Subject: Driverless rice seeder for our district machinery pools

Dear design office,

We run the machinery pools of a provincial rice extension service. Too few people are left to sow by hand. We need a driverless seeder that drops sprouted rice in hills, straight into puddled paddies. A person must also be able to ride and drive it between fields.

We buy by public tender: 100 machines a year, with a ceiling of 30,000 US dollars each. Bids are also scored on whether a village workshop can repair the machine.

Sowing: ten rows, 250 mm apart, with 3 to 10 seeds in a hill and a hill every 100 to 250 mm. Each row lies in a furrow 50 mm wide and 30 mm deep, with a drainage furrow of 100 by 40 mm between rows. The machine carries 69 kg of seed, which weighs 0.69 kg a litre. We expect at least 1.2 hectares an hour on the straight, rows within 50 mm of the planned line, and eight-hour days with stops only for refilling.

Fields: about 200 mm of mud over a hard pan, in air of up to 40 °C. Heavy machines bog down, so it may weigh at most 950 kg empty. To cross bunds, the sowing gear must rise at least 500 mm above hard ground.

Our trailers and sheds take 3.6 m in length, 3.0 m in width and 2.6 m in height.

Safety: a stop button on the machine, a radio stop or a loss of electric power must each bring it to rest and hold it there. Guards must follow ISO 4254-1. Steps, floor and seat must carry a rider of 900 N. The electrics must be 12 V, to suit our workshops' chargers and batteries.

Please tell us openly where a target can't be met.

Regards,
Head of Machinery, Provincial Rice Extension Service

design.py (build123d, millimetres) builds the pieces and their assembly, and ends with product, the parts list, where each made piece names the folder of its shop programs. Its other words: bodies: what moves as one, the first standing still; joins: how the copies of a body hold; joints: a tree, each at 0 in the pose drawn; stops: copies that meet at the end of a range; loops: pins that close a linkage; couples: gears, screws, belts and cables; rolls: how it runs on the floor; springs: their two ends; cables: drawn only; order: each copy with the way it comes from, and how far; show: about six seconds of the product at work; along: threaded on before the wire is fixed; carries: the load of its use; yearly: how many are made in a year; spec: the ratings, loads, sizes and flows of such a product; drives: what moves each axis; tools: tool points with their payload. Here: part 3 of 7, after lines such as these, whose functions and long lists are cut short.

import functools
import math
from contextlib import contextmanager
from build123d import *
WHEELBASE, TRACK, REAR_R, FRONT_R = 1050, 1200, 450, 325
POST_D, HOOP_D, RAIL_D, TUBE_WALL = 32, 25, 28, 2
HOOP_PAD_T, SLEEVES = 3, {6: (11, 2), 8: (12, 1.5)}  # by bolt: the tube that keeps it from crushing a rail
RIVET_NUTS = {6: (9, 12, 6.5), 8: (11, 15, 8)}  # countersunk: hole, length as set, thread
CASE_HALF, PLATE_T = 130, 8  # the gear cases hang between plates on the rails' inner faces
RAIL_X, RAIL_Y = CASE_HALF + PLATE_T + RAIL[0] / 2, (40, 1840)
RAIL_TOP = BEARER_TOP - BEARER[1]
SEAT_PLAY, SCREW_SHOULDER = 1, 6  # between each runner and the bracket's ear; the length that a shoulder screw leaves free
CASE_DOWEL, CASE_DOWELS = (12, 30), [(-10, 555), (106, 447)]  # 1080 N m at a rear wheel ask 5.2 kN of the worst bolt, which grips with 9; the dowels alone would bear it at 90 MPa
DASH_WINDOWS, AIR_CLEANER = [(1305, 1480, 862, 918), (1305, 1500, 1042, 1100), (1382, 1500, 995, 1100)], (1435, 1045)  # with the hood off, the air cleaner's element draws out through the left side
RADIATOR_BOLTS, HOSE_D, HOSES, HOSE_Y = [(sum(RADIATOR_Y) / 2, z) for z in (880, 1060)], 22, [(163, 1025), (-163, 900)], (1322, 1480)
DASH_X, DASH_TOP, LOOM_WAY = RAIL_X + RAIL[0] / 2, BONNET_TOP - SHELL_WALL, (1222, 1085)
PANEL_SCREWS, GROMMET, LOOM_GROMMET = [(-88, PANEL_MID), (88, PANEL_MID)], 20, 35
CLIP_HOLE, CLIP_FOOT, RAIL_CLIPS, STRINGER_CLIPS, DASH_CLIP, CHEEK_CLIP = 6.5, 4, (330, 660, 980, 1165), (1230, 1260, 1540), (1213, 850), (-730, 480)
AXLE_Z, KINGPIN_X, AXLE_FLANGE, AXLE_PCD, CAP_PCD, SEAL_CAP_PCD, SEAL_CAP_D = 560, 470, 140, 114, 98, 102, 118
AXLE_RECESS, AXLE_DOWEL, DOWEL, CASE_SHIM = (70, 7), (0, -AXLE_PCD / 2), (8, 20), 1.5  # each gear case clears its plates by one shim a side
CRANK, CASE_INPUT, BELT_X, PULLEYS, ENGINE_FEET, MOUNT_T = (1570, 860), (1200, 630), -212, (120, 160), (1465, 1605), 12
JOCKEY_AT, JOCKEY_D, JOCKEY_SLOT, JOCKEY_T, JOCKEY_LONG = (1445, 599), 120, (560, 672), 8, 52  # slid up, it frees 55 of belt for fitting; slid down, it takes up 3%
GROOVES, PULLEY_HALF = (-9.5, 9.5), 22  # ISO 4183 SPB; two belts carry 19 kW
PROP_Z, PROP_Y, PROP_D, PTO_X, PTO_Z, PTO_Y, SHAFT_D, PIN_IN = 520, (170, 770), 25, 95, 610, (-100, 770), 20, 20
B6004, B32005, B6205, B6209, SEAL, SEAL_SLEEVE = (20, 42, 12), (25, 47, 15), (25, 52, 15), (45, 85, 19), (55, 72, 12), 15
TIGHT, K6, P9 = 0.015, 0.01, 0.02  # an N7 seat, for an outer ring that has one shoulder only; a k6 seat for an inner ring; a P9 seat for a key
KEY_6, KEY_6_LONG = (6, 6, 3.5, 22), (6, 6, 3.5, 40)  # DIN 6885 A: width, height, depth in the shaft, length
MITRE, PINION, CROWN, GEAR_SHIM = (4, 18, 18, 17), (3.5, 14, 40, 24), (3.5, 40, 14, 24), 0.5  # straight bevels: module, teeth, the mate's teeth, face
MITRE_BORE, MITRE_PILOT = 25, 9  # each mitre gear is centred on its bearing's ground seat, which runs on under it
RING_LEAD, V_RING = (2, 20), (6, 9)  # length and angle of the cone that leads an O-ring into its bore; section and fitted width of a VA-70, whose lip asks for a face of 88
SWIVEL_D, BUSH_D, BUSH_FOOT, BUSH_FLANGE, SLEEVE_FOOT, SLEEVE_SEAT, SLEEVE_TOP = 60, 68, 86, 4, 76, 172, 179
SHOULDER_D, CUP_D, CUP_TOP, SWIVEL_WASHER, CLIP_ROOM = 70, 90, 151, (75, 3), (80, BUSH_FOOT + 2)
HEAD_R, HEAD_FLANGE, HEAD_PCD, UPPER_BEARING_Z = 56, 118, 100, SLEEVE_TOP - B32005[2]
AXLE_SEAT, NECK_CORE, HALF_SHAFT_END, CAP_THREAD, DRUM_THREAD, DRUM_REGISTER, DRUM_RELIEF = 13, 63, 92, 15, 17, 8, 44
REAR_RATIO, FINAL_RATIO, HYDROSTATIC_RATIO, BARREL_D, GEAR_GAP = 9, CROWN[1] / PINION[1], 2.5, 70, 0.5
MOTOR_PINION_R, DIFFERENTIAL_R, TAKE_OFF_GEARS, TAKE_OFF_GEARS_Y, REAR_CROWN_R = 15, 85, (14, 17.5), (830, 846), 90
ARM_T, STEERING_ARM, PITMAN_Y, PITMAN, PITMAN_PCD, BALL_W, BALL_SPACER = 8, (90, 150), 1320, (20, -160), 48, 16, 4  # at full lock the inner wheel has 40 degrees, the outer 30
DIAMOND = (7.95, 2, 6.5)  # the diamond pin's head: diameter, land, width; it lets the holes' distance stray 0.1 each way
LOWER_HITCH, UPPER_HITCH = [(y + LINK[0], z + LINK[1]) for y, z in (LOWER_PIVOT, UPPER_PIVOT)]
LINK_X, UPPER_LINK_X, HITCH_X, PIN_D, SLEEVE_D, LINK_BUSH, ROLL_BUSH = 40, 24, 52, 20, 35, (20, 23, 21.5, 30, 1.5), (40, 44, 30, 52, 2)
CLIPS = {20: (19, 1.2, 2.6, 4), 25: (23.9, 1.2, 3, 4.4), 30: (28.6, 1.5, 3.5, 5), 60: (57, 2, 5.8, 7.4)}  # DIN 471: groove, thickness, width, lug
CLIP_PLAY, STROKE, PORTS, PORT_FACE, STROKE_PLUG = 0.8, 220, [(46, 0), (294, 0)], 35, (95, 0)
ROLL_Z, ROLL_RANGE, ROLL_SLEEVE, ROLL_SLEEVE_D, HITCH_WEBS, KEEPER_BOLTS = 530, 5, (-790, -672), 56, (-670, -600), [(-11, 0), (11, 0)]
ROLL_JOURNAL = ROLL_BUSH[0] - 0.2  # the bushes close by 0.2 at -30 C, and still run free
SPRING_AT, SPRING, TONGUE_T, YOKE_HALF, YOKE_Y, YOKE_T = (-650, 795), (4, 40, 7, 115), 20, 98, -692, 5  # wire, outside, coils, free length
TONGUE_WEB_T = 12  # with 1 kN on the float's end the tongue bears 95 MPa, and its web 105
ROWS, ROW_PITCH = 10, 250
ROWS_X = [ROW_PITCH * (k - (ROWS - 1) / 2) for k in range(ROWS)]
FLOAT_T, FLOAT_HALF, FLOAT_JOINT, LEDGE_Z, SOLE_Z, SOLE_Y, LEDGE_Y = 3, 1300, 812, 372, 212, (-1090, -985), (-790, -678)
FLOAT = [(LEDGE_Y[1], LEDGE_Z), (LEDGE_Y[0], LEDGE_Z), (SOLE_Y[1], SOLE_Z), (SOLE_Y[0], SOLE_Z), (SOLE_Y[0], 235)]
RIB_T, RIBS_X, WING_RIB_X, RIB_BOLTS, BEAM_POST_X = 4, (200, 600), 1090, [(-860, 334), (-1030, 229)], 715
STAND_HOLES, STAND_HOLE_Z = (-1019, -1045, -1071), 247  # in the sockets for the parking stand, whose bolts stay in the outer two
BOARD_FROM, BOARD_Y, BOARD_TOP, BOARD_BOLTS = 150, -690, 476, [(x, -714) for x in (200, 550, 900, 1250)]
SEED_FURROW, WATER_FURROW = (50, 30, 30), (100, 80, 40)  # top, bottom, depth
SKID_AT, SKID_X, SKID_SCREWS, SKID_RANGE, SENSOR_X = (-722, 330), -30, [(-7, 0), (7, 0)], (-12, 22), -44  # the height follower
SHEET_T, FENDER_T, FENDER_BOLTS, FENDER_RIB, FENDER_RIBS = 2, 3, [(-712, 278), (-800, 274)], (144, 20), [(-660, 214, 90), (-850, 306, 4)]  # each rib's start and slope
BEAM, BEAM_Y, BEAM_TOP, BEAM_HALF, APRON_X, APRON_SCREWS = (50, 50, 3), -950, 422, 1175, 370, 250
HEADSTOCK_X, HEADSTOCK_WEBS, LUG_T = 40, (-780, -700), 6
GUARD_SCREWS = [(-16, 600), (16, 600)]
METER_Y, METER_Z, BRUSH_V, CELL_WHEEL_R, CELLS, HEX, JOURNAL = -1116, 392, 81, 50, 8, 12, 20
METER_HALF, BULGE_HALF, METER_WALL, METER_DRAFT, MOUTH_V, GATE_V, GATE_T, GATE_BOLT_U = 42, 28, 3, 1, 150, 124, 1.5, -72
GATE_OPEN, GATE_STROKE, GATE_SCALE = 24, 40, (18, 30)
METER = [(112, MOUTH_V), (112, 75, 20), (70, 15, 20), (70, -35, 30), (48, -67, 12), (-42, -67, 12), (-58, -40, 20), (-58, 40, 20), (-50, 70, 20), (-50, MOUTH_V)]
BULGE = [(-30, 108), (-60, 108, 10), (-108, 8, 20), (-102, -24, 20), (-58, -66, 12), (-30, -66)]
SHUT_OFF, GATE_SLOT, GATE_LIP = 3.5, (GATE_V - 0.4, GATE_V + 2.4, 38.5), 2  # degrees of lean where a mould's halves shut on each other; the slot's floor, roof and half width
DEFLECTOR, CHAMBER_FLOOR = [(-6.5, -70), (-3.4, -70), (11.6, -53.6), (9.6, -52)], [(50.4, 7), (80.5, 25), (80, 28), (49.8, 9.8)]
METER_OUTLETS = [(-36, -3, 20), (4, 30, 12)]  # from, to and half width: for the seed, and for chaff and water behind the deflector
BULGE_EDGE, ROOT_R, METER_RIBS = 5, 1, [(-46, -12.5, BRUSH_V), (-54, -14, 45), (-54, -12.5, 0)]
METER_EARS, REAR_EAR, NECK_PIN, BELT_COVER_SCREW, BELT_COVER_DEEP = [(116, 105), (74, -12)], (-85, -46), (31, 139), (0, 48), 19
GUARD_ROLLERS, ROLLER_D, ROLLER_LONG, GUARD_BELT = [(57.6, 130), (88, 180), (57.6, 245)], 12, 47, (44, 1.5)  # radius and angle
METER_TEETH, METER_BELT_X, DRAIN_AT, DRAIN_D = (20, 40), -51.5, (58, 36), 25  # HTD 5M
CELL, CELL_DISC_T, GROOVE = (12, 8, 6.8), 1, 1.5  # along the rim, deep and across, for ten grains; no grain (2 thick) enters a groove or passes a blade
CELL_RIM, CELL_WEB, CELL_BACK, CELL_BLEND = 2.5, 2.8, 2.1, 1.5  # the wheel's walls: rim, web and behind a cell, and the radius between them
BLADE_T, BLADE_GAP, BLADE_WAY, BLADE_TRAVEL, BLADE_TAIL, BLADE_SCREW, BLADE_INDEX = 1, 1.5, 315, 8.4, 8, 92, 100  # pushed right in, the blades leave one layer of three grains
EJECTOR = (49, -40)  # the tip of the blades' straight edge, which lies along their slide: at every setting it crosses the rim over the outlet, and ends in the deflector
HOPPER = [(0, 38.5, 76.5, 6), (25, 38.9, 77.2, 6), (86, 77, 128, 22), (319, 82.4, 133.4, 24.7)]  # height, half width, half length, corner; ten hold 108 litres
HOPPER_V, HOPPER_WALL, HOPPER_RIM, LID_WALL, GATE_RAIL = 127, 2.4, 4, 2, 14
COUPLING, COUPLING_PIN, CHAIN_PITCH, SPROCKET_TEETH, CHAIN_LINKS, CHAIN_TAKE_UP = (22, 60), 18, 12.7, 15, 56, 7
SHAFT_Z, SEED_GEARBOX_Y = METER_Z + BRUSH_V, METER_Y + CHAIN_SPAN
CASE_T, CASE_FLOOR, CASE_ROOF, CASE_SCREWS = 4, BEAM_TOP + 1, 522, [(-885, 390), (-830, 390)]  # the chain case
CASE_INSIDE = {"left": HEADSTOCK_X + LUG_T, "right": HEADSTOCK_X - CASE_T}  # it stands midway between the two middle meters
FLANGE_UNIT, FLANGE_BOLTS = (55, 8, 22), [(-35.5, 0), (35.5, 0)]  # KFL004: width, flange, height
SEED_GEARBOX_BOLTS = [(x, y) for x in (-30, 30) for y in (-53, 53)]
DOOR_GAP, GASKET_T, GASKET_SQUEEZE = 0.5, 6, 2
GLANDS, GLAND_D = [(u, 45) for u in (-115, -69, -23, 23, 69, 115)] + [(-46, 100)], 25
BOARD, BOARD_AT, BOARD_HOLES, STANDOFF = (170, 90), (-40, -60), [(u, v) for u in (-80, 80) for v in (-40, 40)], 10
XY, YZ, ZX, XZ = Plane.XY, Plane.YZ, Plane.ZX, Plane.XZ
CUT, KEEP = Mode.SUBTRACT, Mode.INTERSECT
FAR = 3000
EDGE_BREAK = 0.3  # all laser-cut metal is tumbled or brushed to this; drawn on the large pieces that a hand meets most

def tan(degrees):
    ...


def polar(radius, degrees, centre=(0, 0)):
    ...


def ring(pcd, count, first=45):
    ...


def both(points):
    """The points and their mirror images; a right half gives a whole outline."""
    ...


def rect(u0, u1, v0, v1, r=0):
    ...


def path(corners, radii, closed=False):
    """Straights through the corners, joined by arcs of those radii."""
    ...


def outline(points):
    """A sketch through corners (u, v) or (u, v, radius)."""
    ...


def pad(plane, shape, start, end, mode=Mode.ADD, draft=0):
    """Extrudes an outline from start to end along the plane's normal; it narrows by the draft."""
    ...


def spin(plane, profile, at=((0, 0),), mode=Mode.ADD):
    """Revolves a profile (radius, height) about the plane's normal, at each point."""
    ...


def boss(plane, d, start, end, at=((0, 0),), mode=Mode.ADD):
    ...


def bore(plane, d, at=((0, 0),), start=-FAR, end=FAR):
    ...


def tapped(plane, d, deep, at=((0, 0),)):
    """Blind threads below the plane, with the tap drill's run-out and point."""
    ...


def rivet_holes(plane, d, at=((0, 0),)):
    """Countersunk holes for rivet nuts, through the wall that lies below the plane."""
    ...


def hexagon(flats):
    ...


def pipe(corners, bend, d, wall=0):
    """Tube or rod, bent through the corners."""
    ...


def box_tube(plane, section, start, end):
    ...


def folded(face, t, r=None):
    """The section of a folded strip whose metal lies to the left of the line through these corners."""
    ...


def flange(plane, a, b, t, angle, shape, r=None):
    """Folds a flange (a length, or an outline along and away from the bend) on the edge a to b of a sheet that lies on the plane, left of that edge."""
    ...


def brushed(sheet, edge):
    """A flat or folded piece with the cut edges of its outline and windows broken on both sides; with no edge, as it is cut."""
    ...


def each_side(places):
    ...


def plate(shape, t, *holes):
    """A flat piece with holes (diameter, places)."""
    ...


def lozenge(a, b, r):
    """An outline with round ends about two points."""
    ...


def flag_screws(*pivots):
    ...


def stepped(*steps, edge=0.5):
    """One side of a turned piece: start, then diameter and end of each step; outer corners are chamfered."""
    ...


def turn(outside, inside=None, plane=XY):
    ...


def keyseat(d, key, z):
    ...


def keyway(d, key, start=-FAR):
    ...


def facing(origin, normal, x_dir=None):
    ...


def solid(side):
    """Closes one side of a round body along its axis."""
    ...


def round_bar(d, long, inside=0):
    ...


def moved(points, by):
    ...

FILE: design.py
def make_hitch_side(edge=EDGE_BREAK):
    (y0, z0), (y1, z1) = LOWER_HITCH, UPPER_HITCH
    shape = [(HITCH_WEBS[0], 482, 6), (-582, 482, 10), (y0 + 32, z0 - 12, 40), (y1 + 36, z1 + 30, 26), (y1 - 30, z1 + 30, 26), (-608, 845, 20), (-608, 650, 40), (HITCH_WEBS[0], 585, 10)]
    return brushed(plate(shape, PLATE_T, (PIN_D + 0.25, [LOWER_HITCH, UPPER_HITCH]), (6, flag_screws(LOWER_HITCH, UPPER_HITCH))), edge)


def make_hitch_web():
    return plate(rect(-HITCH_X, HITCH_X, -42, 42), PLATE_T, (ROLL_BUSH[0] + 0.2, [(0, 0)]))


def make_tongue_web():
    return plate(rect(-HITCH_X, HITCH_X, -40, 40), TONGUE_WEB_T)


ROLL_PIN_END = ROLL_BUSH[4] + CLIP_PLAY - ROLL_SLEEVE[0]


def make_roll_pin():  # z runs rearward
    run_out = -HITCH_WEBS[0] - PLATE_T / 2  # a cone inside the rear web leads from the journal up to the bar
    root, tip = stepped(-HITCH_WEBS[1] - PLATE_T - 6, ROLL_BUSH[0], run_out)[:2], stepped(run_out, ROLL_JOURNAL, ROLL_PIN_END)[2:]
    with BuildPart() as pin:
        spin(XY, solid([*root, (ROLL_BUSH[0] / 2, run_out), (ROLL_JOURNAL / 2, run_out + 3), *tip]))
        tapped(XY.offset(ROLL_PIN_END), 8, CAP_THREAD, KEEPER_BOLTS)
    return pin.part


def make_roll_keeper():  # takes the seeder's draught on the whole flange of the bush
    with BuildPart() as keeper:
        boss(XY, ROLL_SLEEVE_D, 0, PLATE_T)
        bore(XY, 9, KEEPER_BOLTS)
    return keeper.part


def make_spring_tongue():  # its tip is the roll stop
    y = HITCH_WEBS[1] - SPRING_AT[0]
    return plate([(y, -32), (y, 32), (-26, 24, 4), (-26, 10, 2), (-50, 10), (-50, -10), (-26, -10, 2), (-26, -24, 4)], TONGUE_T)


def make_spring_peg():
    with BuildPart() as peg:
        turn((0, SPRING[1] - 2 * SPRING[0] - 7, 10))
    return peg.part


def make_roll_spring():
    return round_bar(SPRING[1], YOKE_HALF - TONGUE_T / 2, SPRING[1] - 2 * SPRING[0])


# ======================================================================== float and seeder frame

SLOPE = (LEDGE_Z - SOLE_Z) / (LEDGE_Y[0] - SOLE_Y[1])
ON_FLOAT = [(SOLE_Y[0] + 3, SOLE_Z), (SOLE_Y[1], SOLE_Z, 4), (LEDGE_Y[0], LEDGE_Z)]


def drilled_float(start, end):
    middle = (start + end) / 2
    places = sorted({s * (x - middle) for x, _ in BOARD_BOLTS if start < x < end for s in (-1, 1)})
    with BuildPart() as panel:
        pad(YZ, folded(FLOAT, FLOAT_T), start - middle, end - middle)
        bore(XY, 6.6, [(x, BOARD_BOLTS[0][1]) for x in places])
        for x in each_side([BEAM_POST_X] if start < BEAM_POST_X < end else []):  # the lip leaves the mouth of each stand socket open
            pad(XY, rect(x - BEAM[0] / 2, x + BEAM[0] / 2, -FAR, SOLE_Y[0] + FLOAT_T + 1), 0, FAR, CUT)
    return panel.part


def make_float_centre(edge=EDGE_BREAK):
    return brushed(drilled_float(-FLOAT_JOINT, FLOAT_JOINT), edge)


def make_float_wing(edge=EDGE_BREAK):
    return brushed(drilled_float(FLOAT_JOINT, FLOAT_HALF), edge)

def make_float_rib():
    return plate([*ON_FLOAT, (LEDGE_Y[0] - 50, LEDGE_Z, 4), (SOLE_Y[1] - 12, SOLE_Z + 34, 20), (SOLE_Y[0] + 3, SOLE_Z + 30, 4)], RIB_T, (9, RIB_BOLTS))


def make_float_end(edge=EDGE_BREAK):
    return brushed(plate([(-1108, 204, 4), (-672, 204, 4), (-672, LEDGE_Z + 4, 4), (-800, LEDGE_Z + 4, 10), (-1108, 242, 6)], RIB_T, (11, FENDER_BOLTS)), edge)


def make_splash_board(edge=EDGE_BREAK):
    half = (FLOAT_HALF - BOARD_FROM) / 2
    with BuildPart() as board:
        pad(YZ, folded([(BOARD_Y - 40, LEDGE_Z), (BOARD_Y, LEDGE_Z), (BOARD_Y, BOARD_TOP - FLOAT_T), (BOARD_Y + 18, BOARD_TOP - FLOAT_T)], FLOAT_T), 2 - half, half - 2)
        bore(XY, 6.6, moved(BOARD_BOLTS, (-BOARD_FROM - half, 0)))
    return brushed(board.part, edge)


def fender(side):
    """Keeps the bow wave off the last pass; its slots let water through."""
    top, foot = [(-255, 408), (-865, 338)], [(-865, 212), (-670, 212)]
    square = math.degrees(math.atan2(top[0][1] - top[1][1], top[0][0] - top[1][0])) - 90  # the outline runs square into each bend
    with BuildPart() as guard:
        pad(XY, [*foot, (-670, 213), (-648.5, 213), (-330, 262, 10), (-255, 330, 10), (*polar(3, square, top[0]), 20), *top, (*polar(3, square, top[1]), 20), (-865, 330, 20)], 0, FENDER_T)
        for edge in (top, foot):
            flange(XY, *edge, FENDER_T, 90, 16)
        for k in range(4):
            y, z = -600 + 73 * k, 280 + 8 * k
            pad(XY, lozenge((y, z), (y + 55, z + 55), 6), 0, FENDER_T, CUT)
        bore(XY, 11, FENDER_BOLTS)
        if side < 0:
            mirror(about=XY, mode=Mode.REPLACE)
    return guard.part


def make_fender_left(edge=EDGE_BREAK):
    return brushed(fender(-1), edge)


def make_fender_right(edge=EDGE_BREAK):
    return brushed(fender(1), edge)


def make_fender_rib():
    return plate(rect(0, FENDER_RIB[0], 0, FENDER_RIB[1]), FENDER_T)


def furrow_former(top, bottom, deep):
    """A folded boat under the sole, its nose in line with the float's slope."""
    t, steep, nose = SHEET_T, round(math.degrees(math.atan2(deep, (top - bottom) / 2))), round(math.degrees(math.atan(SLOPE)))
    leg = lambda angle: (deep - 2 * t + t * math.cos(math.radians(angle))) / math.sin(math.radians(angle))
    half, reach = bottom / 2 - 2 * t * tan(steep / 2), round(deep / SLOPE)
    long = SOLE_Y[1] - SOLE_Y[0] - reach - 4
    with BuildPart() as former:
        pad(XY, rect(-half, half, 0, long), 0, t)
        flange(XY, (half, 0), (half, long), t, steep, [(0, 0), (long, 0), (long, leg(steep)), (4 - reach, leg(steep))])
        flange(XY, (-half, long), (-half, 0), t, steep, [(0, 0), (long, 0), (long + reach - 4, leg(steep)), (0, leg(steep))])
        flange(XY, (half, long), (-half, long), t, nose, leg(nose) - 1)
    return former.part


def make_seed_furrow_former():
    return furrow_former(*SEED_FURROW)


def make_water_furrow_former():
    return furrow_former(*WATER_FURROW)


def make_meter_beam():
    with BuildPart() as beam:
        box_tube(YZ, BEAM, -BEAM_HALF, BEAM_HALF)
        rivet_holes(facing((0, BEAM[0] / 2, 0), (0, 1, 0)), 6, [(x, 0) for x in each_side([APRON_X - APRON_SCREWS, APRON_X + APRON_SCREWS])])
    return beam.part


POST_FOOT = SOLE_Z + SLOPE * (BEAM_Y - SOLE_Y[1])


def make_beam_post():
    with BuildPart() as post:
        box_tube(XY, BEAM, SOLE_Z - 50, BEAM_TOP - BEAM[1])
        split(bisect_by=Plane((0, 0, POST_FOOT), z_dir=(0, -SLOPE, 1)))
    return post.part


def make_float_socket():
    with BuildPart() as socket:
        box_tube(YZ, BEAM, SOLE_Y[0] + 4, SOLE_Y[1] - 20)
        bore(XZ, 6.6, [(y, STAND_HOLE_Z - SOLE_Z - BEAM[1] / 2) for y in STAND_HOLES])
    return socket.part


def make_apron(edge=EDGE_BREAK):
    return brushed(plate(rect(-APRON_SCREWS - 60, APRON_SCREWS + 60, -68, 18, 4), SHEET_T, (6.6, both([(APRON_SCREWS, 0)]))), edge)


def make_headstock_cheek():
    rear, under = BEAM_Y - BEAM[0] / 2, BEAM_TOP - BEAM[1]
    return plate([*ON_FLOAT, (YOKE_Y + 6, LEDGE_Z), (YOKE_Y + 6, 725), (-722, 725, 8), (-788, 615, 20), (-800, BEAM_TOP + 8, 15), (rear + BEAM[0], BEAM_TOP + 8), (rear + BEAM[0], under), (rear, under), (SOLE_Y[0] + 3, SOLE_Z + 30, 5)], LUG_T,
                 (CLIP_HOLE, [CHEEK_CLIP]), (9, CASE_SCREWS))


def make_headstock_front():
    return plate(rect(-HEADSTOCK_X, HEADSTOCK_X, LEDGE_Z, 770), PLATE_T, (ROLL_SLEEVE_D + 0.2, [(0, ROLL_Z)]))


def make_headstock_rear():
    return plate(rect(-HEADSTOCK_X, HEADSTOCK_X, LEDGE_Z, 614), PLATE_T, (ROLL_SLEEVE_D + 0.2, [(0, ROLL_Z)]), (6, GUARD_SCREWS))


def make_spring_yoke():
    z = SPRING_AT[1]
    stop = TONGUE_T / 2 * math.cos(math.radians(ROLL_RANGE)) + (z + 10 - ROLL_Z) * math.sin(math.radians(ROLL_RANGE))
    with BuildPart() as yoke:
        pad(XY, folded([(YOKE_HALF, 70), (YOKE_HALF, YOKE_T), (-YOKE_HALF, YOKE_T), (-YOKE_HALF, 70)], YOKE_T, 6.5), z - 60, z + 32)
        pad(XZ, rect(-stop, stop, z - 16, z + 16), -10, 10, CUT)
    return yoke.part


def make_gearbox_plate():  # its slots set the chain
    with BuildPart() as shelf:
        pad(XY, rect(HEADSTOCK_X + LUG_T - PTO_X, 50, -110, 75), 0, LUG_T)
        for x, y in SEED_GEARBOX_BOLTS:
            pad(XY, lozenge((x, y - CHAIN_TAKE_UP), (x, y + CHAIN_TAKE_UP), 4.5), 0, LUG_T, CUT)
    return shelf.part


def make_sensor_lug():
    return plate(both([(42, LEDGE_Z - FLOAT_T - SKID_AT[1]), (42, -26, 15)]), RIB_T, (26, [(0, 0)]), (4.5, both([(32, 0)])))


def make_height_skid():
    """Trails on the mud under the float's ledge, ahead of its sole; the lift is worked to keep its angle."""
    sole = [(-115, -117), (-25, -88)]
    with BuildPart() as skid:
        pad(XY, [*sole, (22, 4, 12), (-4, 22, 12), (-120, -102)], 0, SHEET_T)
        flange(XY, *sole, SHEET_T, 90, -2 * (SKID_X + SHEET_T))
        bore(XY, 4.5, SKID_SCREWS)
    return skid.part


def make_meter_lug():
    rear, top = BEAM_Y - BEAM[0] / 2 - METER_Y, BEAM_TOP - METER_Z
    (u0, v0), (u1, v1) = METER_EARS
    return plate([(rear, v1 - 12), (rear, top), (rear + 40, top), (u0 + 12, v0 + 13, 10), (u0 - 12, v0 + 13, 10), (u1 - 17, v1 - 12, 10)], LUG_T, (6, METER_EARS))


CHAIN_CASE = [(METER_Y - 52, CASE_FLOOR), (METER_Y - 52, 498), (METER_Y - 28, CASE_ROOF), (-900, CASE_ROOF), (HEADSTOCK_WEBS[0], 576)]
CASE_ROOM = (0.5 - CASE_INSIDE["left"], CASE_INSIDE["right"] - 0.5)


def make_chain_guard():
    with BuildPart() as guard:
        pad(YZ, folded([(CHAIN_CASE[0][0], CASE_FLOOR + SHEET_T), *CHAIN_CASE[1:], (HEADSTOCK_WEBS[0], 612)], SHEET_T), *CASE_ROOM)
        pad(YZ, [(-797.5, 556), (-806.5, 576), (-790, 630), (-770, 630), (-770, 556)], CASE_ROOM[0], 0.5 - HEADSTOCK_X, CUT)  # clears the left cheek
        bore(XZ, 6.6, GUARD_SCREWS)
    return guard.part


def make_chain_case_floor():  # with a drain
    (left, right), cheek, rear, front, step_y = CASE_ROOM, 0.5 - HEADSTOCK_X, CHAIN_CASE[0][0] - SHEET_T, HEADSTOCK_WEBS[0], BEAM_Y + BEAM[0] / 2 - 1
    return plate([(left, rear), (right, rear), (right, front), (cheek, front), (cheek, step_y), (left, step_y)], SHEET_T, (6, [(0, METER_Y)]))


def chain_case_side(notched):
    """Shuts the chain in, and carries one bearing of the meter shaft's sprocket."""
    front, step_y = ROLL_SLEEVE[0] - 4, BEAM_Y + BEAM[0] / 2 + 5
    with BuildPart() as side:
        pad(XY, [(CHAIN_CASE[0][0] - SHEET_T, CASE_FLOOR), *[(y - SHEET_T, z + SHEET_T) for y, z in CHAIN_CASE[1:-1]], (front, CHAIN_CASE[-1][1] - 4),
                 (front, LEDGE_Z + 3, 4), (step_y, LEDGE_Z + 3, 4), (step_y, CASE_FLOOR, 3)], 0, CASE_T)
        bore(XY, 30, [(METER_Y, SHAFT_Z)])
        bore(XY, 9, CASE_SCREWS + moved(FLANGE_BOLTS, (METER_Y, SHAFT_Z)))
        if notched:  # for the gearbox's shaft; the gearbox stands before it
            half = SHAFT_D / 2 + CHAIN_TAKE_UP
            pad(XY, rect(SEED_GEARBOX_Y - half, SEED_GEARBOX_Y + half, SHAFT_Z - 12, SHAFT_Z + 12, 11), 0, CASE_T, CUT)
    return side.part


def make_chain_case_left():
    return chain_case_side(False)


def make_chain_case_right():
    return chain_case_side(True)


# ======================================================================== seed meters (z runs along the shafts, outward from the parting)

def inset(shape, by):
    return Face(outline(shape).outer_wire().offset_2d(-by))


def peg(d, start, end, at, mode=Mode.ADD, draft=0.5, root=0):
    """A drafted boss or cored hole, d across at its start and narrower toward its end; root: the radius at its foot."""
    sunk = start - math.copysign(root, end - start)
    foot = [(0, sunk), (d / 2 + 1.2 * root, sunk), (d / 2 + 1.2 * root, start)] if root else [(0, start)]
    spin(XY, [*foot, (d / 2, start, root), (d / 2 - abs(end - start) * tan(draft), end), (0, end)], at, mode)


def blend(part, radius, points):
    """Rounds the edge that lies nearest to each point."""
    fillet([part.edges().sort_by_distance(point)[0] for point in points], radius)


def round_roots(part, z):
    """Rounds the feet of the ribs that stand on the face at this level."""
    base = part.faces().filter_by(XY).filter_by_position(Axis.Z, z - 0.01, z + 0.01)[0]
    fillet([edge for foot in base.inner_wires() for edge in foot.edges()], ROOT_R)


def hollow(shape, deep, draft, radius):
    """The room inside a moulded cover, rounded where its walls meet the floor."""
    with BuildPart() as room:
        pad(XY, shape, 0, deep, draft=draft)
        fillet(room.edges().group_by(Axis.Z)[-1], radius)
    return room.part


BLADE = XY.rotated((0, 0, BLADE_WAY))  # x along the cleaner's slide
BLADE_FACE, BLADE_EAR = BLADE_GAP / 2 + BLADE_T, 5.5


def gate_lip():
    """The leaning land in which the gate's slot opens."""
    rear = METER[-1][0] - GATE_LIP
    with BuildPart() as lip:
        pad(XY, rect(rear, rear + 12, GATE_V - 3.5, GATE_V + 7), 0, METER_HALF - 1, draft=SHUT_OFF)
    return lip.part


def meter_outlets():
    foot = min(v for _, v, *_ in METER)
    with BuildPart() as windows:
        for u0, u1, half in METER_OUTLETS:
            pad(XY, rect(u0, u1, foot - 5, foot + 5.5), 0, half, draft=SHUT_OFF)
    return windows.part


@functools.cache
def meter_outside(side):
    with BuildPart() as body:
        pad(XY, BULGE, 0, BULGE_HALF, draft=METER_DRAFT)
        fillet([e for e in body.edges().group_by(Axis.Z)[-1] if e.center().X < BULGE[0][0] - 5], BULGE_EDGE)
        pad(XY, METER, 0, METER_HALF, draft=METER_DRAFT)
        blend(body, METER_WALL / 2, [(min(METER)[0], 0, BULGE_HALF)])
        pad(YZ, [(MOUTH_V, 0), (MOUTH_V, METER_HALF), (MOUTH_V - METER_HALF * tan(SHUT_OFF), METER_HALF)], -FAR, FAR, CUT)  # the mouth's edge leans
        add(gate_lip())
        pad(XY, rect(-92, -48, GATE_V - 4, GATE_V), 0, METER_HALF - 1, draft=0.5)  # shelf for the gate
        peg(14, 0, METER_HALF, METER_EARS)
        blend(body, METER_WALL / 2, [(u - 4.4, v + s * 5.2, METER_HALF / 2) for u, v in METER_EARS for s in (-1, 1)] + [(METER[-1][0], GATE_V - 4, METER_HALF / 2)])
        peg(12, 0, 10, [REAR_EAR])
        if side < 0:
            peg(9.5, METER_HALF, METER_HALF + BELT_COVER_DEEP - 2, [BELT_COVER_SCREW], root=ROOT_R)
            peg(3.5, METER_HALF + BELT_COVER_DEEP - 2, METER_HALF + 1, [BELT_COVER_SCREW], CUT)
        else:
            pad(BLADE, rect(76.5, BLADE_INDEX, -BLADE_TAIL, BLADE_TAIL, 2), 0, BLADE_EAR, draft=METER_DRAFT)  # the cleaner is clamped to this ear
            for u0, u1, v in METER_RIBS:
                pad(XY, rect(u0, u1, v - 1, v + 1), METER_HALF, METER_HALF + 5, draft=METER_DRAFT)
            round_roots(body, METER_HALF)
        peg(JOURNAL + 7, METER_HALF, METER_HALF + (3 if side < 0 else 6), [(0, 0), (0, BRUSH_V)], root=ROOT_R)
    return body.part


def meter_room():
    """The inside of a half, less its ribs, with a radius at the foot of each wall and rib."""
    floor = METER_HALF - METER_WALL
    with BuildPart() as room:
        boss(XY, FAR, 0, floor)
        pad(XY, DEFLECTOR, floor, 0, CUT, 0.5)  # turns the hill rearward, clear of the float
        pad(XY, CHAMBER_FLOOR, floor, 0, CUT, 0.5)
        loft([XY.offset(z) * outline(rect(-w, w, BRUSH_V + 33 - w, GATE_V - 1.4 + w)) for z, w in ((0, 1), (floor, 1.4))], ruled=True, mode=CUT)  # baffle over the brush
        round_roots(room, floor)
        add(hollow(inset([(u, v + 10 * (v == MOUTH_V), *r) for u, v, *r in METER], METER_WALL), floor, METER_DRAFT, METER_WALL / 2), mode=KEEP)
    return room.part


def meter_half(side):
    floor = METER_HALF - METER_WALL
    with BuildPart() as slot:
        add(gate_lip())
        pad(XY, rect(GATE_BOLT_U, 0, *GATE_SLOT[:2]), 0, GATE_SLOT[2], KEEP, 0.5)
    with BuildPart() as half:
        add(meter_outside(side))
        add(meter_room(), mode=CUT)
        add(hollow(inset(BULGE, METER_WALL), BULGE_HALF - METER_WALL, METER_DRAFT, BULGE_EDGE - METER_WALL), mode=CUT)
        add(meter_outlets(), mode=CUT)
        pad(BLADE, rect(EJECTOR[0] - 9, EJECTOR[0], EJECTOR[1] - 0.3, EJECTOR[1] + 15), 0, BLADE_FACE + 0.3, CUT)  # the blades' tips slide through the deflector
        add(slot.part, mode=CUT)
        bore(XZ, 5.5, [(GATE_BOLT_U, 0)], -GATE_V - 1, 5 - GATE_V)
        pad(BLADE, rect(70, BLADE_INDEX + 1, -BLADE_TAIL - 0.3, BLADE_TAIL + 0.3), 0, BLADE_FACE + 0.3 * (side < 0), CUT)
        rollers = [polar(*r) for r in GUARD_ROLLERS]
        peg(6.8, floor, ROLLER_LONG / 2 + 0.25, rollers[::2], root=ROOT_R)
        peg(5.7, BULGE_HALF - METER_WALL, 10, rollers[::2])
        peg(5.7, BULGE_HALF - METER_WALL, 10, rollers[1:2], root=ROOT_R)
        peg(7.4, 0, METER_HALF, METER_EARS, CUT)
        peg(4.7 if side < 0 else 3.5, 0, 10, [REAR_EAR], CUT)
        bore(XY, 6.6, [NECK_PIN])
        peg(JOURNAL + 0.4, floor, METER_HALF + 3.5, [(0, 0)], CUT)
        peg(JOURNAL + 0.4, floor, METER_HALF + 6.5, [(0, BRUSH_V)], CUT)
        if side < 0:
            mirror(about=XY, mode=Mode.REPLACE)
        else:
            bore(BLADE, 4.5, [(BLADE_SCREW, 0)])
            bore(XY, DRAIN_D, [DRAIN_AT])  # for the seed that is left over
    return half.part


def make_meter_left():
    return meter_half(-1)


def make_meter_right():
    return meter_half(1)


def wrap(r0, r1, span):
    """The outline of a belt round two circles, the second at span along v."""
    lean = math.degrees(math.asin((r0 - r1) / span))
    with BuildSketch() as shape:
        with BuildLine():
            low, high = [polar(r0, a) for a in (180 - lean, 270, lean)], [polar(r1, a, (0, span)) for a in (lean, 90, 180 - lean)]
            ThreePointArc(*low)
            Line(low[-1], high[0])
            ThreePointArc(*high)
            Line(high[-1], low[0])
        make_face()
    return shape.sketch.face()


def belt_cover_outside():
    with BuildPart() as body:
        pad(XY, wrap(39, 24, BRUSH_V), 0, BELT_COVER_DEEP, draft=2)
        fillet(body.edges().group_by(Axis.Z)[-1], 3)
    return body.part


def make_belt_cover():
    with BuildPart() as cover:
        add(belt_cover_outside())
        add(hollow(wrap(37, 22, BRUSH_V), BELT_COVER_DEEP - 2, 2, 1), mode=CUT)
        bore(XY, 15, [(0, BRUSH_V)])
        bore(XY, 4.5, [BELT_COVER_SCREW])
    return cover.part


CELL_WHEEL_FACE, GROOVE_WALL = METER_HALF - METER_WALL - 0.2, CELL_DISC_T / 2 + GROOVE


def cells(start, draft=2):
    """Cuts the cells."""
    wide, deep, long = CELL
    for k in range(CELLS):
        pad(XY.rotated((0, 0, 360 * k / CELLS)), lozenge((CELL_WHEEL_R - deep + wide / 2, 0), (CELL_WHEEL_R + wide, 0), wide / 2), start, long / 2, CUT, draft)


def cell_wheel_outside():
    with BuildPart() as body:
        peg(2 * CELL_WHEEL_R, CELL_WHEEL_FACE, GROOVE_WALL, [(0, 0)])
        peg(JOURNAL + 1, GROOVE_WALL, CELL_DISC_T / 2, [(0, 0)])
        cells(GROOVE_WALL)
    return body.part


def make_cell_wheel_half():
    """Two, with the disc between them, make a wheel with eight cells and two grooves for the cleaner."""
    inside, web, back = CELL_WHEEL_R - CELL_RIM, GROOVE_WALL + CELL_WEB, CELL[2] / 2 + CELL_BACK
    ramp, foot = inside - CELL[1], inside - (CELL_WHEEL_FACE - back) * tan(0.5)
    with BuildPart() as wheel:
        add(cell_wheel_outside())
        spin(XY, [(0, web), (ramp - CELL_WEB, web), (ramp, back), (foot, back, CELL_BLEND), (inside, CELL_WHEEL_FACE), (0, CELL_WHEEL_FACE)], mode=CUT)
        peg(JOURNAL + 0.6, GROOVE_WALL + 1.5, METER_HALF + 3, [(0, 0)])
        fillet(wheel.edges().filter_by_position(Axis.Z, web - 0.01, web + 0.01).sort_by(SortBy.LENGTH)[0], CELL_BLEND)
        pad(XY, hexagon(HEX + 0.9), METER_HALF + 3, 0, CUT, 0.5)
    return wheel.part


def make_cell_disc():
    with BuildPart() as disc:
        boss(XY, 2 * CELL_WHEEL_R - 0.6, 0, CELL_DISC_T)
        cells(0, draft=0)
        pad(XY, hexagon(HEX + 0.2), 0, CELL_DISC_T, CUT)
    return disc.part


def make_cell_axle():
    with BuildPart() as axle:
        pad(XY, hexagon(HEX), 2.5 - METER_HALF - BELT_COVER_DEEP, METER_HALF + 3)
    return axle.part


def make_meter_shaft():
    with BuildPart() as shaft:
        pad(XY, hexagon(HEX), 2 - ROW_PITCH / 2, ROW_PITCH / 2 - 2)
        bore(XZ, 4, [(0, z) for z in each_side([ROW_PITCH / 2 - COUPLING_PIN])])
    return shaft.part


def make_coupling():
    with BuildPart() as sleeve:
        turn((-COUPLING[1] / 2, COUPLING[0], COUPLING[1] / 2))
        pad(XY, hexagon(HEX + 0.2), -FAR, FAR, CUT)
        bore(XZ, 4, [(0, z) for z in each_side([COUPLING_PIN])])
    return sleeve.part


def make_sprocket_hub():
    """Runs in two ball bearings, so that the meters' shafts take torque only."""
    left, right = [x + CASE_T for x in CASE_INSIDE.values()]
    with BuildPart() as hub:
        turn((-left - FLANGE_UNIT[2], SHAFT_D - 0.02, -left - 1, COUPLING[0], right + 1, SHAFT_D - 0.02, right + FLANGE_UNIT[2]))
        pad(XY, hexagon(HEX + 0.2), -FAR, FAR, CUT)
        bore(XZ, 4, [(0, z) for z in each_side([COUPLING_PIN])])
    return hub.part


def make_guard_roller():
    rim = (ROLLER_LONG - GUARD_BELT[0]) / 2 - 0.1
    with BuildPart() as roller:
        spin(XY, [(3, 0), (7.3, 0), (7.3, rim), (ROLLER_D / 2, rim), (ROLLER_D / 2, ROLLER_LONG - rim), (7.3, ROLLER_LONG - rim), (7.3, ROLLER_LONG), (3, ROLLER_LONG)])
    return roller.part


BLADE_TICKS = [BLADE_INDEX + BLADE_TRAVEL * (k / 3 - 0.5) for k in range(4)]  # ten, eight, five and three grains


def make_cell_cleaner():
    """Two blades lie in the wheel's grooves: their crowns are a grate that sets the cells' depth under the brush from 8 to 2.3, and their straight edges push the grains out."""
    slide, end = BLADE_TRAVEL / 2, BLADE_INDEX + 7
    with BuildPart() as blade:
        pad(XY, [(end, -BLADE_TAIL, 3), (end, BLADE_TAIL, 3), (42, BLADE_TAIL, 6), (26, 39, 20), (-19.5, 43, 30), (-43, 19.5, 30), (-41.5, -14, 30), (-19, EJECTOR[1], 30), (*EJECTOR, 1), (58, -29, 3), (58, -BLADE_TAIL, 3)], 0, BLADE_T)
        pad(XY, lozenge((-slide, 0), (slide, 0), JOURNAL / 2 + 0.7), 0, BLADE_T, CUT)
        pad(XY, lozenge((BLADE_SCREW - slide, 0), (BLADE_SCREW + slide, 0), 2.2), 0, BLADE_T, CUT)
        for x in BLADE_TICKS:
            pad(XY, rect(x - 0.1, x + 0.1, -5, 5), BLADE_T - 0.3, BLADE_T, CUT)
    return blade.part


def make_cleaner_spacer():  # welded between the blades' tails
    slide = BLADE_TRAVEL / 2
    with BuildPart() as spacer:
        pad(XY, rect(CELL_WHEEL_R + slide + 2, BLADE_INDEX + 7, -BLADE_TAIL, BLADE_TAIL, 3), 0, BLADE_GAP)
        pad(XY, lozenge((BLADE_SCREW - slide, 0), (BLADE_SCREW + slide, 0), 2.2), 0, BLADE_GAP, CUT)
    return spacer.part


GATE_TICKS = [GATE_BOLT_U - GATE_RAIL / 2 - GATE_OPEN + opening for opening in range(0, GATE_STROKE + 1, 8)]  # read at the rail's rear edge, from shut to wide open


def make_flow_gate():
    """Pushed right in, it shuts its hopper's neck."""
    shut = GATE_BOLT_U - GATE_OPEN
    with BuildPart() as gate:
        pad(XY, rect(-38, 38, shut - 10, NECK_PIN[0] + HOPPER[0][2] - 1 - GATE_OPEN, 4), 0, GATE_T)
        pad(XY, lozenge((0, shut), (0, shut + GATE_STROKE), 2.75), 0, GATE_T, CUT)
        for y in GATE_TICKS:
            pad(XY, rect(*GATE_SCALE, y - 0.1, y + 0.1), GATE_T - 0.3, GATE_T, CUT)
    return gate.part


def make_gate_rail():
    places = [x - ROWS_X[2] for x in ROWS_X[:ROWS // 2]]
    with BuildPart() as rail:
        Box(places[-1] - places[0] + 100, GATE_RAIL, GATE_RAIL)
        bore(XY, 5.5, [(x, 0) for x in places])
    return rail.part


def cut_corners(x, y, r):
    """A rectangle whose corners are cut by flats that touch this radius."""
    cut = r * (2 - math.sqrt(2))
    return outline(both([(u, v, r / 4) for u, v in ((x - cut, -y), (x, cut - y), (x, y - cut), (x - cut, y))]))


def funnel(rows, mode=Mode.ADD):
    loft([XY.offset(z) * cut_corners(*size) for z, *size in rows], ruled=True, mode=mode)


def grown(row, by, z):
    return (z, *(size + by for size in row[1:]))


def hopper_outside():
    top = HOPPER[-1][0]
    with BuildPart() as body:
        funnel(HOPPER)
        funnel([grown(HOPPER[-1], HOPPER_RIM - 0.05, top - HOPPER_WALL), grown(HOPPER[-1], HOPPER_RIM, top)])
    return body.part


def hopper_inside():
    with BuildPart() as room:
        funnel([grown(row, -HOPPER_WALL, row[0] + rise) for row, rise in zip(HOPPER, (0, 0.8, 0.8, 0))])
    return room.part


def make_hopper():
    with BuildPart() as hopper:
        add(hopper_outside())
        add(hopper_inside(), mode=CUT)
        bore(YZ, 6.6, [(0, NECK_PIN[1] - HOPPER_V)], -50, 50)
    return hopper.part


LID = [(HOPPER_RIM + 2.5, -8), (HOPPER_RIM + 2.2, 2), (-4, 2), (-12, 11)]  # growth over the hopper's mouth, height


def lid_bead(side, mode):
    """A bead that snaps under the hopper's rim and lets go on a 45 degree ramp, or the window over it through which it is moulded."""
    y, crest = HOPPER[-1][2] + HOPPER_RIM, -HOPPER_WALL - 0.1
    section = [(-2.8, 2), (0.6, 2), (0.5, crest + 0.5), (-0.9, crest - 0.9), (-2.4, crest - 0.9)] if mode == CUT else [(1, -1), (-0.8, -1), (-0.8, crest - 0.8), (1, crest - 5)]
    lean = tan(SHUT_OFF) * (mode == CUT)
    ends = [[(s * (15 + (z - crest + 0.9) * lean), side * (y + u), z) for u, z in section] for s in (-1, 1)]
    loft([Face(path(end, [0] * len(end), closed=True)) for end in ends], ruled=True, mode=mode)


def lid_outside():
    with BuildPart() as body:
        funnel([grown(HOPPER[-1], *row) for row in LID[:2]])
        funnel([grown(HOPPER[-1], *row) for row in LID[2:]])
        for side in (-1, 1):
            lid_bead(side, CUT)
    return body.part


def make_hopper_lid():
    with BuildPart() as lid:
        add(lid_outside())
        funnel([grown(HOPPER[-1], LID[0][0] - LID_WALL, LID[0][1]), grown(HOPPER[-1], LID[1][0] - LID_WALL, 0)], CUT)
        funnel([grown(HOPPER[-1], by - 1, z - LID_WALL) for by, z in LID[2:]], CUT)
        for side in (-1, 1):
            lid_bead(side, Mode.ADD)
            lid_bead(side, CUT)
    return lid.part


# ======================================================================== standard parts

HEX_HEAD = {4: (7, 2.8), 5: (8, 3.5), 6: (10, 4), 8: (13, 5.3), 10: (16, 6.4), 12: (18, 7.5), 15.9: (24, 10)}
LOCK_NUT = {4: (3.2, 5), 5: (4.7, 6.2), 6: (5.2, 7), 8: (6.8, 9.2), 10: (8.4, 11.4), 12: (10.8, 14.4)}


def make_bolt(d, long):
    with BuildPart() as bolt:
        pad(XY, hexagon(HEX_HEAD[d][0]), 0, HEX_HEAD[d][1])
        boss(XY, d, 0, -long)
    return bolt.part


def make_lock_bolt(d, long):
    flats, high, collar, edge = {8: (13, 8.1, 18, 1.2), 12: (16, 11.5, 26.6, 1.8)}[d]  # DIN 6921
    with BuildPart() as bolt:
        spin(XY, [(0, -long), (d / 2, -long), (d / 2, 0), (collar / 2, 0), (collar / 2, edge), (flats / 2 - 0.5, 0.4 * high), (0, 0.4 * high)])
        pad(XY, hexagon(flats), edge, high)
    return bolt.part


def round_head(d, long, head, high, socket, edge=0):
    with BuildPart() as screw:
        spin(XY, [(0, -long), (d / 2, -long), (d / 2, 0), (head / 2, 0), (head / 2, high, edge), (0, high)])
        pad(XY, hexagon(socket), high / 2, high, CUT)
    return screw.part


def make_cap_screw(d, long):
    return round_head(d, long, {4: 7, 5: 8.5, 6: 10, 8: 13, 12: 18}[d], d, {4: 3, 5: 4, 6: 5, 8: 6, 12: 10}[d])


def make_button_screw(d, long):
    return round_head(d, long, {3: 5.7, 4: 7.6, 5: 9.5, 6: 10.5}[d], 0.55 * d, {3: 2, 4: 2.5, 5: 3, 6: 4}[d], 0.45 * d)


def make_tapping_screw(d, long):
    return round_head(d, long, 8, 3.5, 2.5, 1.5)


def make_lock_nut(d):
    with BuildPart() as nut:
        pad(XY, hexagon(HEX_HEAD[d][0]), 0, LOCK_NUT[d][0])
        boss(XY, 0.9 * HEX_HEAD[d][0], *LOCK_NUT[d])
        bore(XY, d)
    return nut.part


def make_thin_nut(d):
    return plate(hexagon(HEX_HEAD[d][0]), d / 2, (d, [(0, 0)]))


def make_wing_nut(d):
    with BuildPart() as nut:
        spin(XY, [(0, 0), (d, 0), (0.8 * d, 1.3 * d), (0, 1.3 * d)])
        pad(XZ, both([(0.85 * d, 0.45 * d), (1.9 * d, 1.2 * d), (2.5 * d, 2.3 * d), (1.7 * d, 2.6 * d), (0.6 * d, 1.2 * d)]), -0.2 * d, 0.2 * d)
        bore(XY, d)
    return nut.part


def make_rivet_nut(d):  # the fold behind the wall is left off
    hole, long, thread = RIVET_NUTS[d]
    with BuildPart() as nut:
        spin(XY, [(hole / 2 + 1, 0), (hole / 2, -1), (hole / 2, -long), (d / 2, -long), (d / 2, thread - long), (d / 2 + 0.5, thread - long), (d / 2 + 0.5, 0)])
    return nut.part


def make_closed_rivet_nut():  # the fold behind the wall is left off
    with BuildPart() as nut:
        spin(XY, [(3.5, DOOR_GAP), (3.5, 0), (3, 0), (3, -13), (0, -13), (0, -12), (2, -12), (2, -4), (2.4, -4), (2.4, DOOR_GAP)])
    return nut.part


def make_clinch_stud(d, long):  # its head, which is squeezed flush into the sheet, is left off
    return round_bar(d, long)


def make_bonded_seal():
    return round_bar(14, 1, 8.7)


def make_o_ring(inside, cord):
    with BuildPart() as seal:
        Torus((inside + cord) / 2, cord / 2)
    return seal.part


CLIP_AT = 2 * METER_HALF + 1


def make_hopper_pin():
    with BuildPart() as pin:
        turn((-90, 6, 0, 10, 2))
        bore(YZ, 2, [(0, -CLIP_AT)])
    return pin.part


def make_r_clip():
    with BuildPart() as clip:
        pipe([(18, 0, 0), (-16, 0, 0), (-16, 8, 0), (-9, 8, 0), (-5.5, 2.2, 0), (0, 4.4, 0), (5, 2.2, 0), (9, 5, 0)], 2, 1.6)
    return clip.part


def grommet(hole, skin_t):
    with BuildPart() as ring_:
        r, inside, brim = hole / 2, 0.35 * hole, hole / 2 + (2.5 if hole > GROMMET else 1.5)
        lip = [(0, 2), (0, 2 - skin_t), (inside, 2 - skin_t)] if skin_t else [(inside, 2)]
        spin(XY, [(inside, -5), (r, -5), (brim - 0.5, -3.5), (brim - 0.5, -3), (r, -3), (r, 0), (brim, 0), (brim, 2, 0.8), *lip])
    return ring_.part


def make_grommet(hole):
    return grommet(hole, 0)


def make_emptying_plug():
    return grommet(DRAIN_D, 1.5)


def make_cable_clip(d, wall):
    """A cable tie on a barbed foot; the cable runs along x."""
    with BuildPart() as clip:
        r = CLIP_HOLE / 2
        spin(XY, [(0, CLIP_FOOT), (2.3, CLIP_FOOT), (2.3, 1.5), (7, 1.5), (7, 0), (r, 0), (r, -wall), (r + 0.5, -wall), (r - 1, -wall - 4), (r - 1.8, -wall - 4), (r - 1.2, 0), (0, 0)])
        boss(YZ, d + 2.6, -2.4, 2.4, [(0, CLIP_FOOT + d / 2)])
        bore(YZ, d + 0.2, [(0, CLIP_FOOT + d / 2)])
    return clip.part


def make_cable_tie():
    """Round a post and the leads that lie on its +y side."""
    with BuildPart() as tie:
        band(POST_D / 2, 7.5, POST_D / 2 + 5, 1.3, -2.4, 2.4)
        pad(XY, rect(-4, 4, -POST_D / 2 - 6, -POST_D / 2 - 0.5), -3.5, 3.5)
    return tie.part


def make_set_screw(d, long):
    with BuildPart() as screw:
        boss(XY, d, -long, 0)
        pad(XY, hexagon(d / 2), -d / 2, 0, CUT)
    return screw.part


def make_antenna_bolt():
    return make_bolt(15.9, 22)


def make_shoulder_screw():
    with BuildPart() as screw:
        turn((-SCREW_SHOULDER - 6, 6, -SCREW_SHOULDER, 8, 0, 13, 5.5))
        pad(XY, hexagon(4), 2.5, 5.5, CUT)
    return screw.part


def make_spring_pin(d, long):
    with BuildPart() as pin:
        boss(XY, d, -long / 2, long / 2)
        bore(XY, 0.6 * d)
        pad(XY, rect(-0.06 * d, 0.06 * d, -d, 0), -long, long, CUT)
    return pin.part


def make_circlip(d):
    groove, t, wide, lug = CLIPS[d]
    with BuildPart() as clip:
        boss(XY, groove + 1.6 * wide, 0, t, [(0.2 * wide, 0)])
        pad(XY, rect(0.8 - groove / 2 - lug, 0, -1.4 * lug, 1.4 * lug, 1.5), 0, t)
        bore(XY, groove)
        pad(XY, rect(-d, 0, -0.45 * lug, 0.45 * lug), 0, t, CUT)
        bore(XY, 2, [(2.6 - groove / 2 - lug, s * 0.92 * lug) for s in (-1, 1)])
    return clip.part


def make_key(wide, high, long):
    with BuildPart() as key:
        pad(YZ, rect(-wide / 2, wide / 2, -long / 2, long / 2, wide / 2), 0, high)
    return key.part


BEARINGS = {6004: B6004, 6205: B6205, 6209: B6209}


def make_inner_ring(number):
    d, outside, wide = BEARINGS[number]
    return round_bar(d + 0.38 * (outside - d), wide, d)


def make_outer_ring(number):
    d, outside, wide = BEARINGS[number]
    with BuildPart() as race:
        inside = (d + 0.38 * (outside - d)) / 2 + 0.3
        spin(XY, [*stepped(0, outside, wide), (inside, wide), (inside, 0)])
    return race.part


TAPER_RACE = [(18.7, 0), (22, 11.5)]  # of a 32005 X, from the cup's back face


def make_taper_cone():  # with its rollers and cage
    (r0, _), (r1, z1), (d, _, wide) = *TAPER_RACE, B32005
    with BuildPart() as cone:
        spin(XY, [(d / 2, 0), (r0 - 0.1, 0), (r1 - 0.1, z1), (18, z1 + 1.5), (18, wide), (d / 2, wide)])
    return cone.part


def make_taper_cup():
    with BuildPart() as cup:
        spin(XY, [*stepped(0, B32005[1], TAPER_RACE[1][1]), *TAPER_RACE[::-1]])
    return cup.part


def make_shaft_seal():  # its oil lip and three mud lips lie inside the cassette
    d, outside, wide = SEAL
    return round_bar(outside, wide, d)


def make_seal_sleeve():
    with BuildPart() as sleeve:
        turn((0, SEAL[0], SEAL_SLEEVE), (0, B6209[0] + 0.03, SEAL_SLEEVE))
    return sleeve.part

def make_v_ring():  # as sold its bore is 63 and its width 11; it is drawn stretched on its seat, with its lip pressing into the cup's rim
    with BuildPart() as seal:
        r, (section, wide) = (SHOULDER_D - 0.15) / 2, V_RING
        lip = r + section
        spin(XY, [(r, wide), (r, 2.2), (r + 1, 2.2), (lip - 1.5, -1.1), (lip, -1.1), (lip, 1.2), (r + 2, 3.5), (lip, 3.5), (lip, wide)])
    return seal.part


def make_swivel_washer():
    return round_bar(*SWIVEL_WASHER, SWIVEL_D)


def make_bearing_spacer():
    return round_bar(31, UPPER_BEARING_Z - SLEEVE_FOOT - B32005[2], MITRE_BORE + 0.2)


def make_gear_shim(d, outside):
    return round_bar(outside, GEAR_SHIM, d + 0.1)


def make_case_shim():
    return round_bar(32, CASE_SHIM, 13)


def dowel(d, long):
    with BuildPart() as pin:
        turn((-long / 2, d + K6, long / 2))
    return pin.part


def make_dowel():
    return dowel(*DOWEL)


def make_diamond_pin():
    """Its head is relieved along x, toward the round dowel."""
    (d, land, wide), long = DIAMOND, DOWEL[1]
    crest = math.sqrt(d ** 2 - land ** 2) / 2
    tip = crest * wide / (wide - land)
    with BuildPart() as pin:
        turn((-long / 2, d, 0))
        pad(XY, [(wide / 2, 0), (0, tip), (-wide / 2, 0), (0, -tip)], -long, long, KEEP)
        turn((ARM_T - long / 2, DOWEL[0] + K6, long / 2))
    return pin.part


def make_case_dowel():
    return dowel(*CASE_DOWEL)


def make_grease_nipple():
    with BuildPart() as nipple:
        pad(XY, hexagon(7), 0, 3)
        spin(XY, [(0, -5.5), (3, -5.5), (3, 3), (2.2, 5.5), (3.25, 7.5, 1), (2, 10), (0, 10)])
    return nipple.part


def flanged_bush(d, outside, long, collar, t):
    with BuildPart() as bush:
        boss(XY, outside, t - long, 0)
        boss(XY, collar, 0, t)
        bore(XY, d + 0.12)
    return bush.part


def make_link_bush():
    return flanged_bush(*LINK_BUSH)


def make_roll_bush():
    return flanged_bush(*ROLL_BUSH)


def make_standoff():  # its head, which is squeezed flush into the sheet, is left off
    with BuildPart() as post:
        boss(XY, 4.2, 0, STANDOFF)
        bore(XY, 3, start=STANDOFF - 6)
    return post.part


def make_cable_gland():  # its slit seal closes on the lead once the plug is through, and is left off
    with BuildPart() as gland:
        pad(XY, hexagon(30), 0, 4)
        spin(XY, [(0, -9), (GLAND_D / 2, -9), (GLAND_D / 2, 6), (15, 6), (15, 26, 4), (0, 26)])
        bore(XY, 18)
    return gland.part


def make_gland_nut():
    return plate(hexagon(32), 6, (GLAND_D, [(0, 0)]))


def make_tube_saddle():
    with BuildPart() as saddle:
        pad(XY, rect(-16, 16, -18, 18, 4), 0, POST_D / 2 + 5)
        bore(YZ, POST_D)
        bore(XY, SLEEVES[6][0] + 1, end=POST_D / 2 + 0.2)
        bore(XY, 6.6)
    return saddle.part


def make_tube_plug(d):
    crest = d / 2 - TUBE_WALL
    ribs = [point for z in (-11, -7, -3) for point in ((crest - 1.2, z - 1), (crest, z - 1), (crest, z), (crest - 1.2, z))]
    with BuildPart() as plug:
        spin(XY, [(0, 0), (crest - 2.8, 0), (crest - 2.8, -13), (crest - 1.2, -13), *ribs, (crest - 1.2, 0), (d / 2, 0), (d / 2, 4, 3), (0, 4)])
    return plug.part


def make_star_knob():
    with BuildPart() as knob:
        spin(XY, [(0, -45), (4, -45), (4, 0), (11, 0), (11, 12), (28, 16, 2), (28, 32, 4), (0, 32)])
        bore(XY, 14, ring(64, 7), 0)
    return knob.part


# ======================================================================== bought units

def make_engine():  # about the crankshaft
    foot = RAIL_TOP + MOUNT_T - CRANK[1]
    with BuildPart() as engine:
        pad(YZ, [(-100, -175, 20), (100, -175, 20), (128, -70, 20), (128, 50, 40), (55, 100, 10), (55, 190), (-95, 190), (-95, 100, 10), (-128, 50, 40), (-128, -70, 20)], -122, 100)
        pad(XY, rect(-112, 90, -85, 45, 20), 190, 232, draft=8)  # rocker cover
        boss(YZ, 230, 100, 130)  # flywheel and charging coil
        boss(YZ, 70, -146, -122)
        boss(YZ, 90, -120, 120, [(170, 20)])  # silencer
        boss(XY, 32, -215, 0, [(60, 165)])  # tailpipe
        pipe([(-40, 50, 150), (-40, 150, 150), (-40, 170, 50)], 40, 32)
        boss(YZ, 70, -20, 110, [(-135, 70)])  # starter
        cleaner = YZ.shift_origin((0, AIR_CLEANER[0] - CRANK[0], AIR_CLEANER[1] - CRANK[1]))
        turn((-135, 94, -115, 90, 85), plane=cleaner)  # air cleaner, with its lid to the left
        pad(cleaner, rect(-18, 18, -3, 3, 2), -150, -135)  # the lid's wing nut
        for x, z in HOSES:  # thermostat and water pump
            boss(YZ, 30, 0, x + math.copysign(11, x), [(HOSE_Y[1] + 45 - CRANK[0], z - CRANK[1])])
            boss(XZ, HOSE_D - 6, CRANK[0] - HOSE_Y[1] - 45, CRANK[0] - HOSE_Y[1], [(x, z - CRANK[1])])
        for y in ENGINE_FEET:
            pad(XY, rect(-RAIL_X - 19, RAIL_X + 19, y - CRANK[0] - 20, y - CRANK[0] + 20, 12), foot, foot + 14)
            bore(XY, 22, both([(RAIL_X, y - CRANK[0])]))
        bore(YZ, 25.2, end=-100)
    return engine.part


def pulley_shaft(inner):
    """Its z runs outward, to the left."""
    with BuildPart() as shaft:
        turn((inner, 25, -BELT_X - PULLEY_HALF, SHAFT_D, PULLEY_HALF - 1 - BELT_X))
        keyseat(SHAFT_D, KEY_6_LONG, -BELT_X - 1)
        bore(XY, 8, start=PULLEY_HALF - 19 - BELT_X)
    return shaft.part


def make_crankshaft():
    return pulley_shaft(100.2)


def make_input_shaft():  # with the pump's barrel
    with BuildPart() as shaft:
        add(pulley_shaft(30))
        boss(XY, BARREL_D, 30, 72)
    return shaft.part


def meeting(a, r0, b, r1):
    """The upper point that lies r0 from a and r1 from b."""
    span = math.dist(a, b)
    return polar(r0, math.degrees(math.atan2(b[1] - a[1], b[0] - a[0]) + math.acos((r0 ** 2 + span ** 2 - r1 ** 2) / (2 * r0 * span))), a)


MOTOR_AT = meeting((WHEELBASE, AXLE_Z), DIFFERENTIAL_R + MOTOR_PINION_R + GEAR_GAP, CASE_INPUT, BARREL_D + GEAR_GAP)
TAKE_OFF_SPAN = math.hypot(PTO_X, PTO_Z - PROP_Z)
IDLER_R = round((TAKE_OFF_SPAN - sum(TAKE_OFF_GEARS)) / 2 - GEAR_GAP, 1)
IDLER_AT = polar(TAKE_OFF_GEARS[0] + IDLER_R + GEAR_GAP, math.degrees(math.atan2(PTO_Z - PROP_Z, PTO_X)), (0, PROP_Z))


def make_motor_shaft():  # the oil motor's barrel and pinion
    with BuildPart() as shaft:
        turn((-72, BARREL_D, -30, 25, 50, 2 * MOTOR_PINION_R, 72))
    return shaft.part


def make_differential():  # with its spur wheel and the ring that drives the rear axle
    with BuildPart() as cage:
        turn((-83.8, 96, -28, 38, 20.5, 140, 36, 96, 50, 2 * DIFFERENTIAL_R, 72, 60, 83.8))
    return cage.part


def make_idler_gear():
    return round_bar(2 * IDLER_R, TAKE_OFF_GEARS_Y[1] - TAKE_OFF_GEARS_Y[0], SHAFT_D)


def make_rear_crown_wheel():
    with BuildPart() as wheel:
        turn((-61.8, 120, -36, 60, 20.5, 2 * REAR_CROWN_R, 38, 120, 61.8))
    return wheel.part


def make_pulley_washer():
    return round_bar(23, 4, 8.4)


def make_engine_mount():
    """Two meet in each foot, and the bolt clamps their steel cores; core and rubber are drawn as one."""
    with BuildPart() as mount:
        turn((0, 38, MOUNT_T, 22, MOUNT_T + 7), (0, 10.5, MOUNT_T + 7))
    return mount.part


def v_rim(pitch, inside, hub):
    r = pitch / 2
    half = [(inside / 2, hub), (22, hub), (22, 5), (r - 20, 5), (r - 20, PULLEY_HALF), (r + 3.5, PULLEY_HALF)]
    grooves = [point for z in GROOVES for point in ((r + 3.5, z - 8.2), (r - 14, z - 2.2), (r - 14, z + 2.2), (r + 3.5, z + 8.2))]
    spin(XY, [(u, -z) for u, z in half] + grooves + half[::-1])


def v_pulley(pitch):
    with BuildPart() as pulley:
        v_rim(pitch, SHAFT_D, PULLEY_HALF)
        keyway(SHAFT_D, KEY_6_LONG)
    return pulley.part


def make_engine_pulley():
    return v_pulley(PULLEYS[0])


def make_input_pulley():
    return v_pulley(PULLEYS[1])


JOCKEY_FOOT = DASH_X + JOCKEY_T


def make_jockey_hub():  # z runs outward from the belt's middle
    with BuildPart() as hub:
        turn((JOCKEY_FOOT + BELT_X, 24, JOCKEY_FOOT + BELT_X + JOCKEY_LONG))
        bore(XY, 10.2)
    return hub.part


def make_jockey_pulley():
    with BuildPart() as pulley:
        v_rim(JOCKEY_D, 24.2, 14)
    return pulley.part
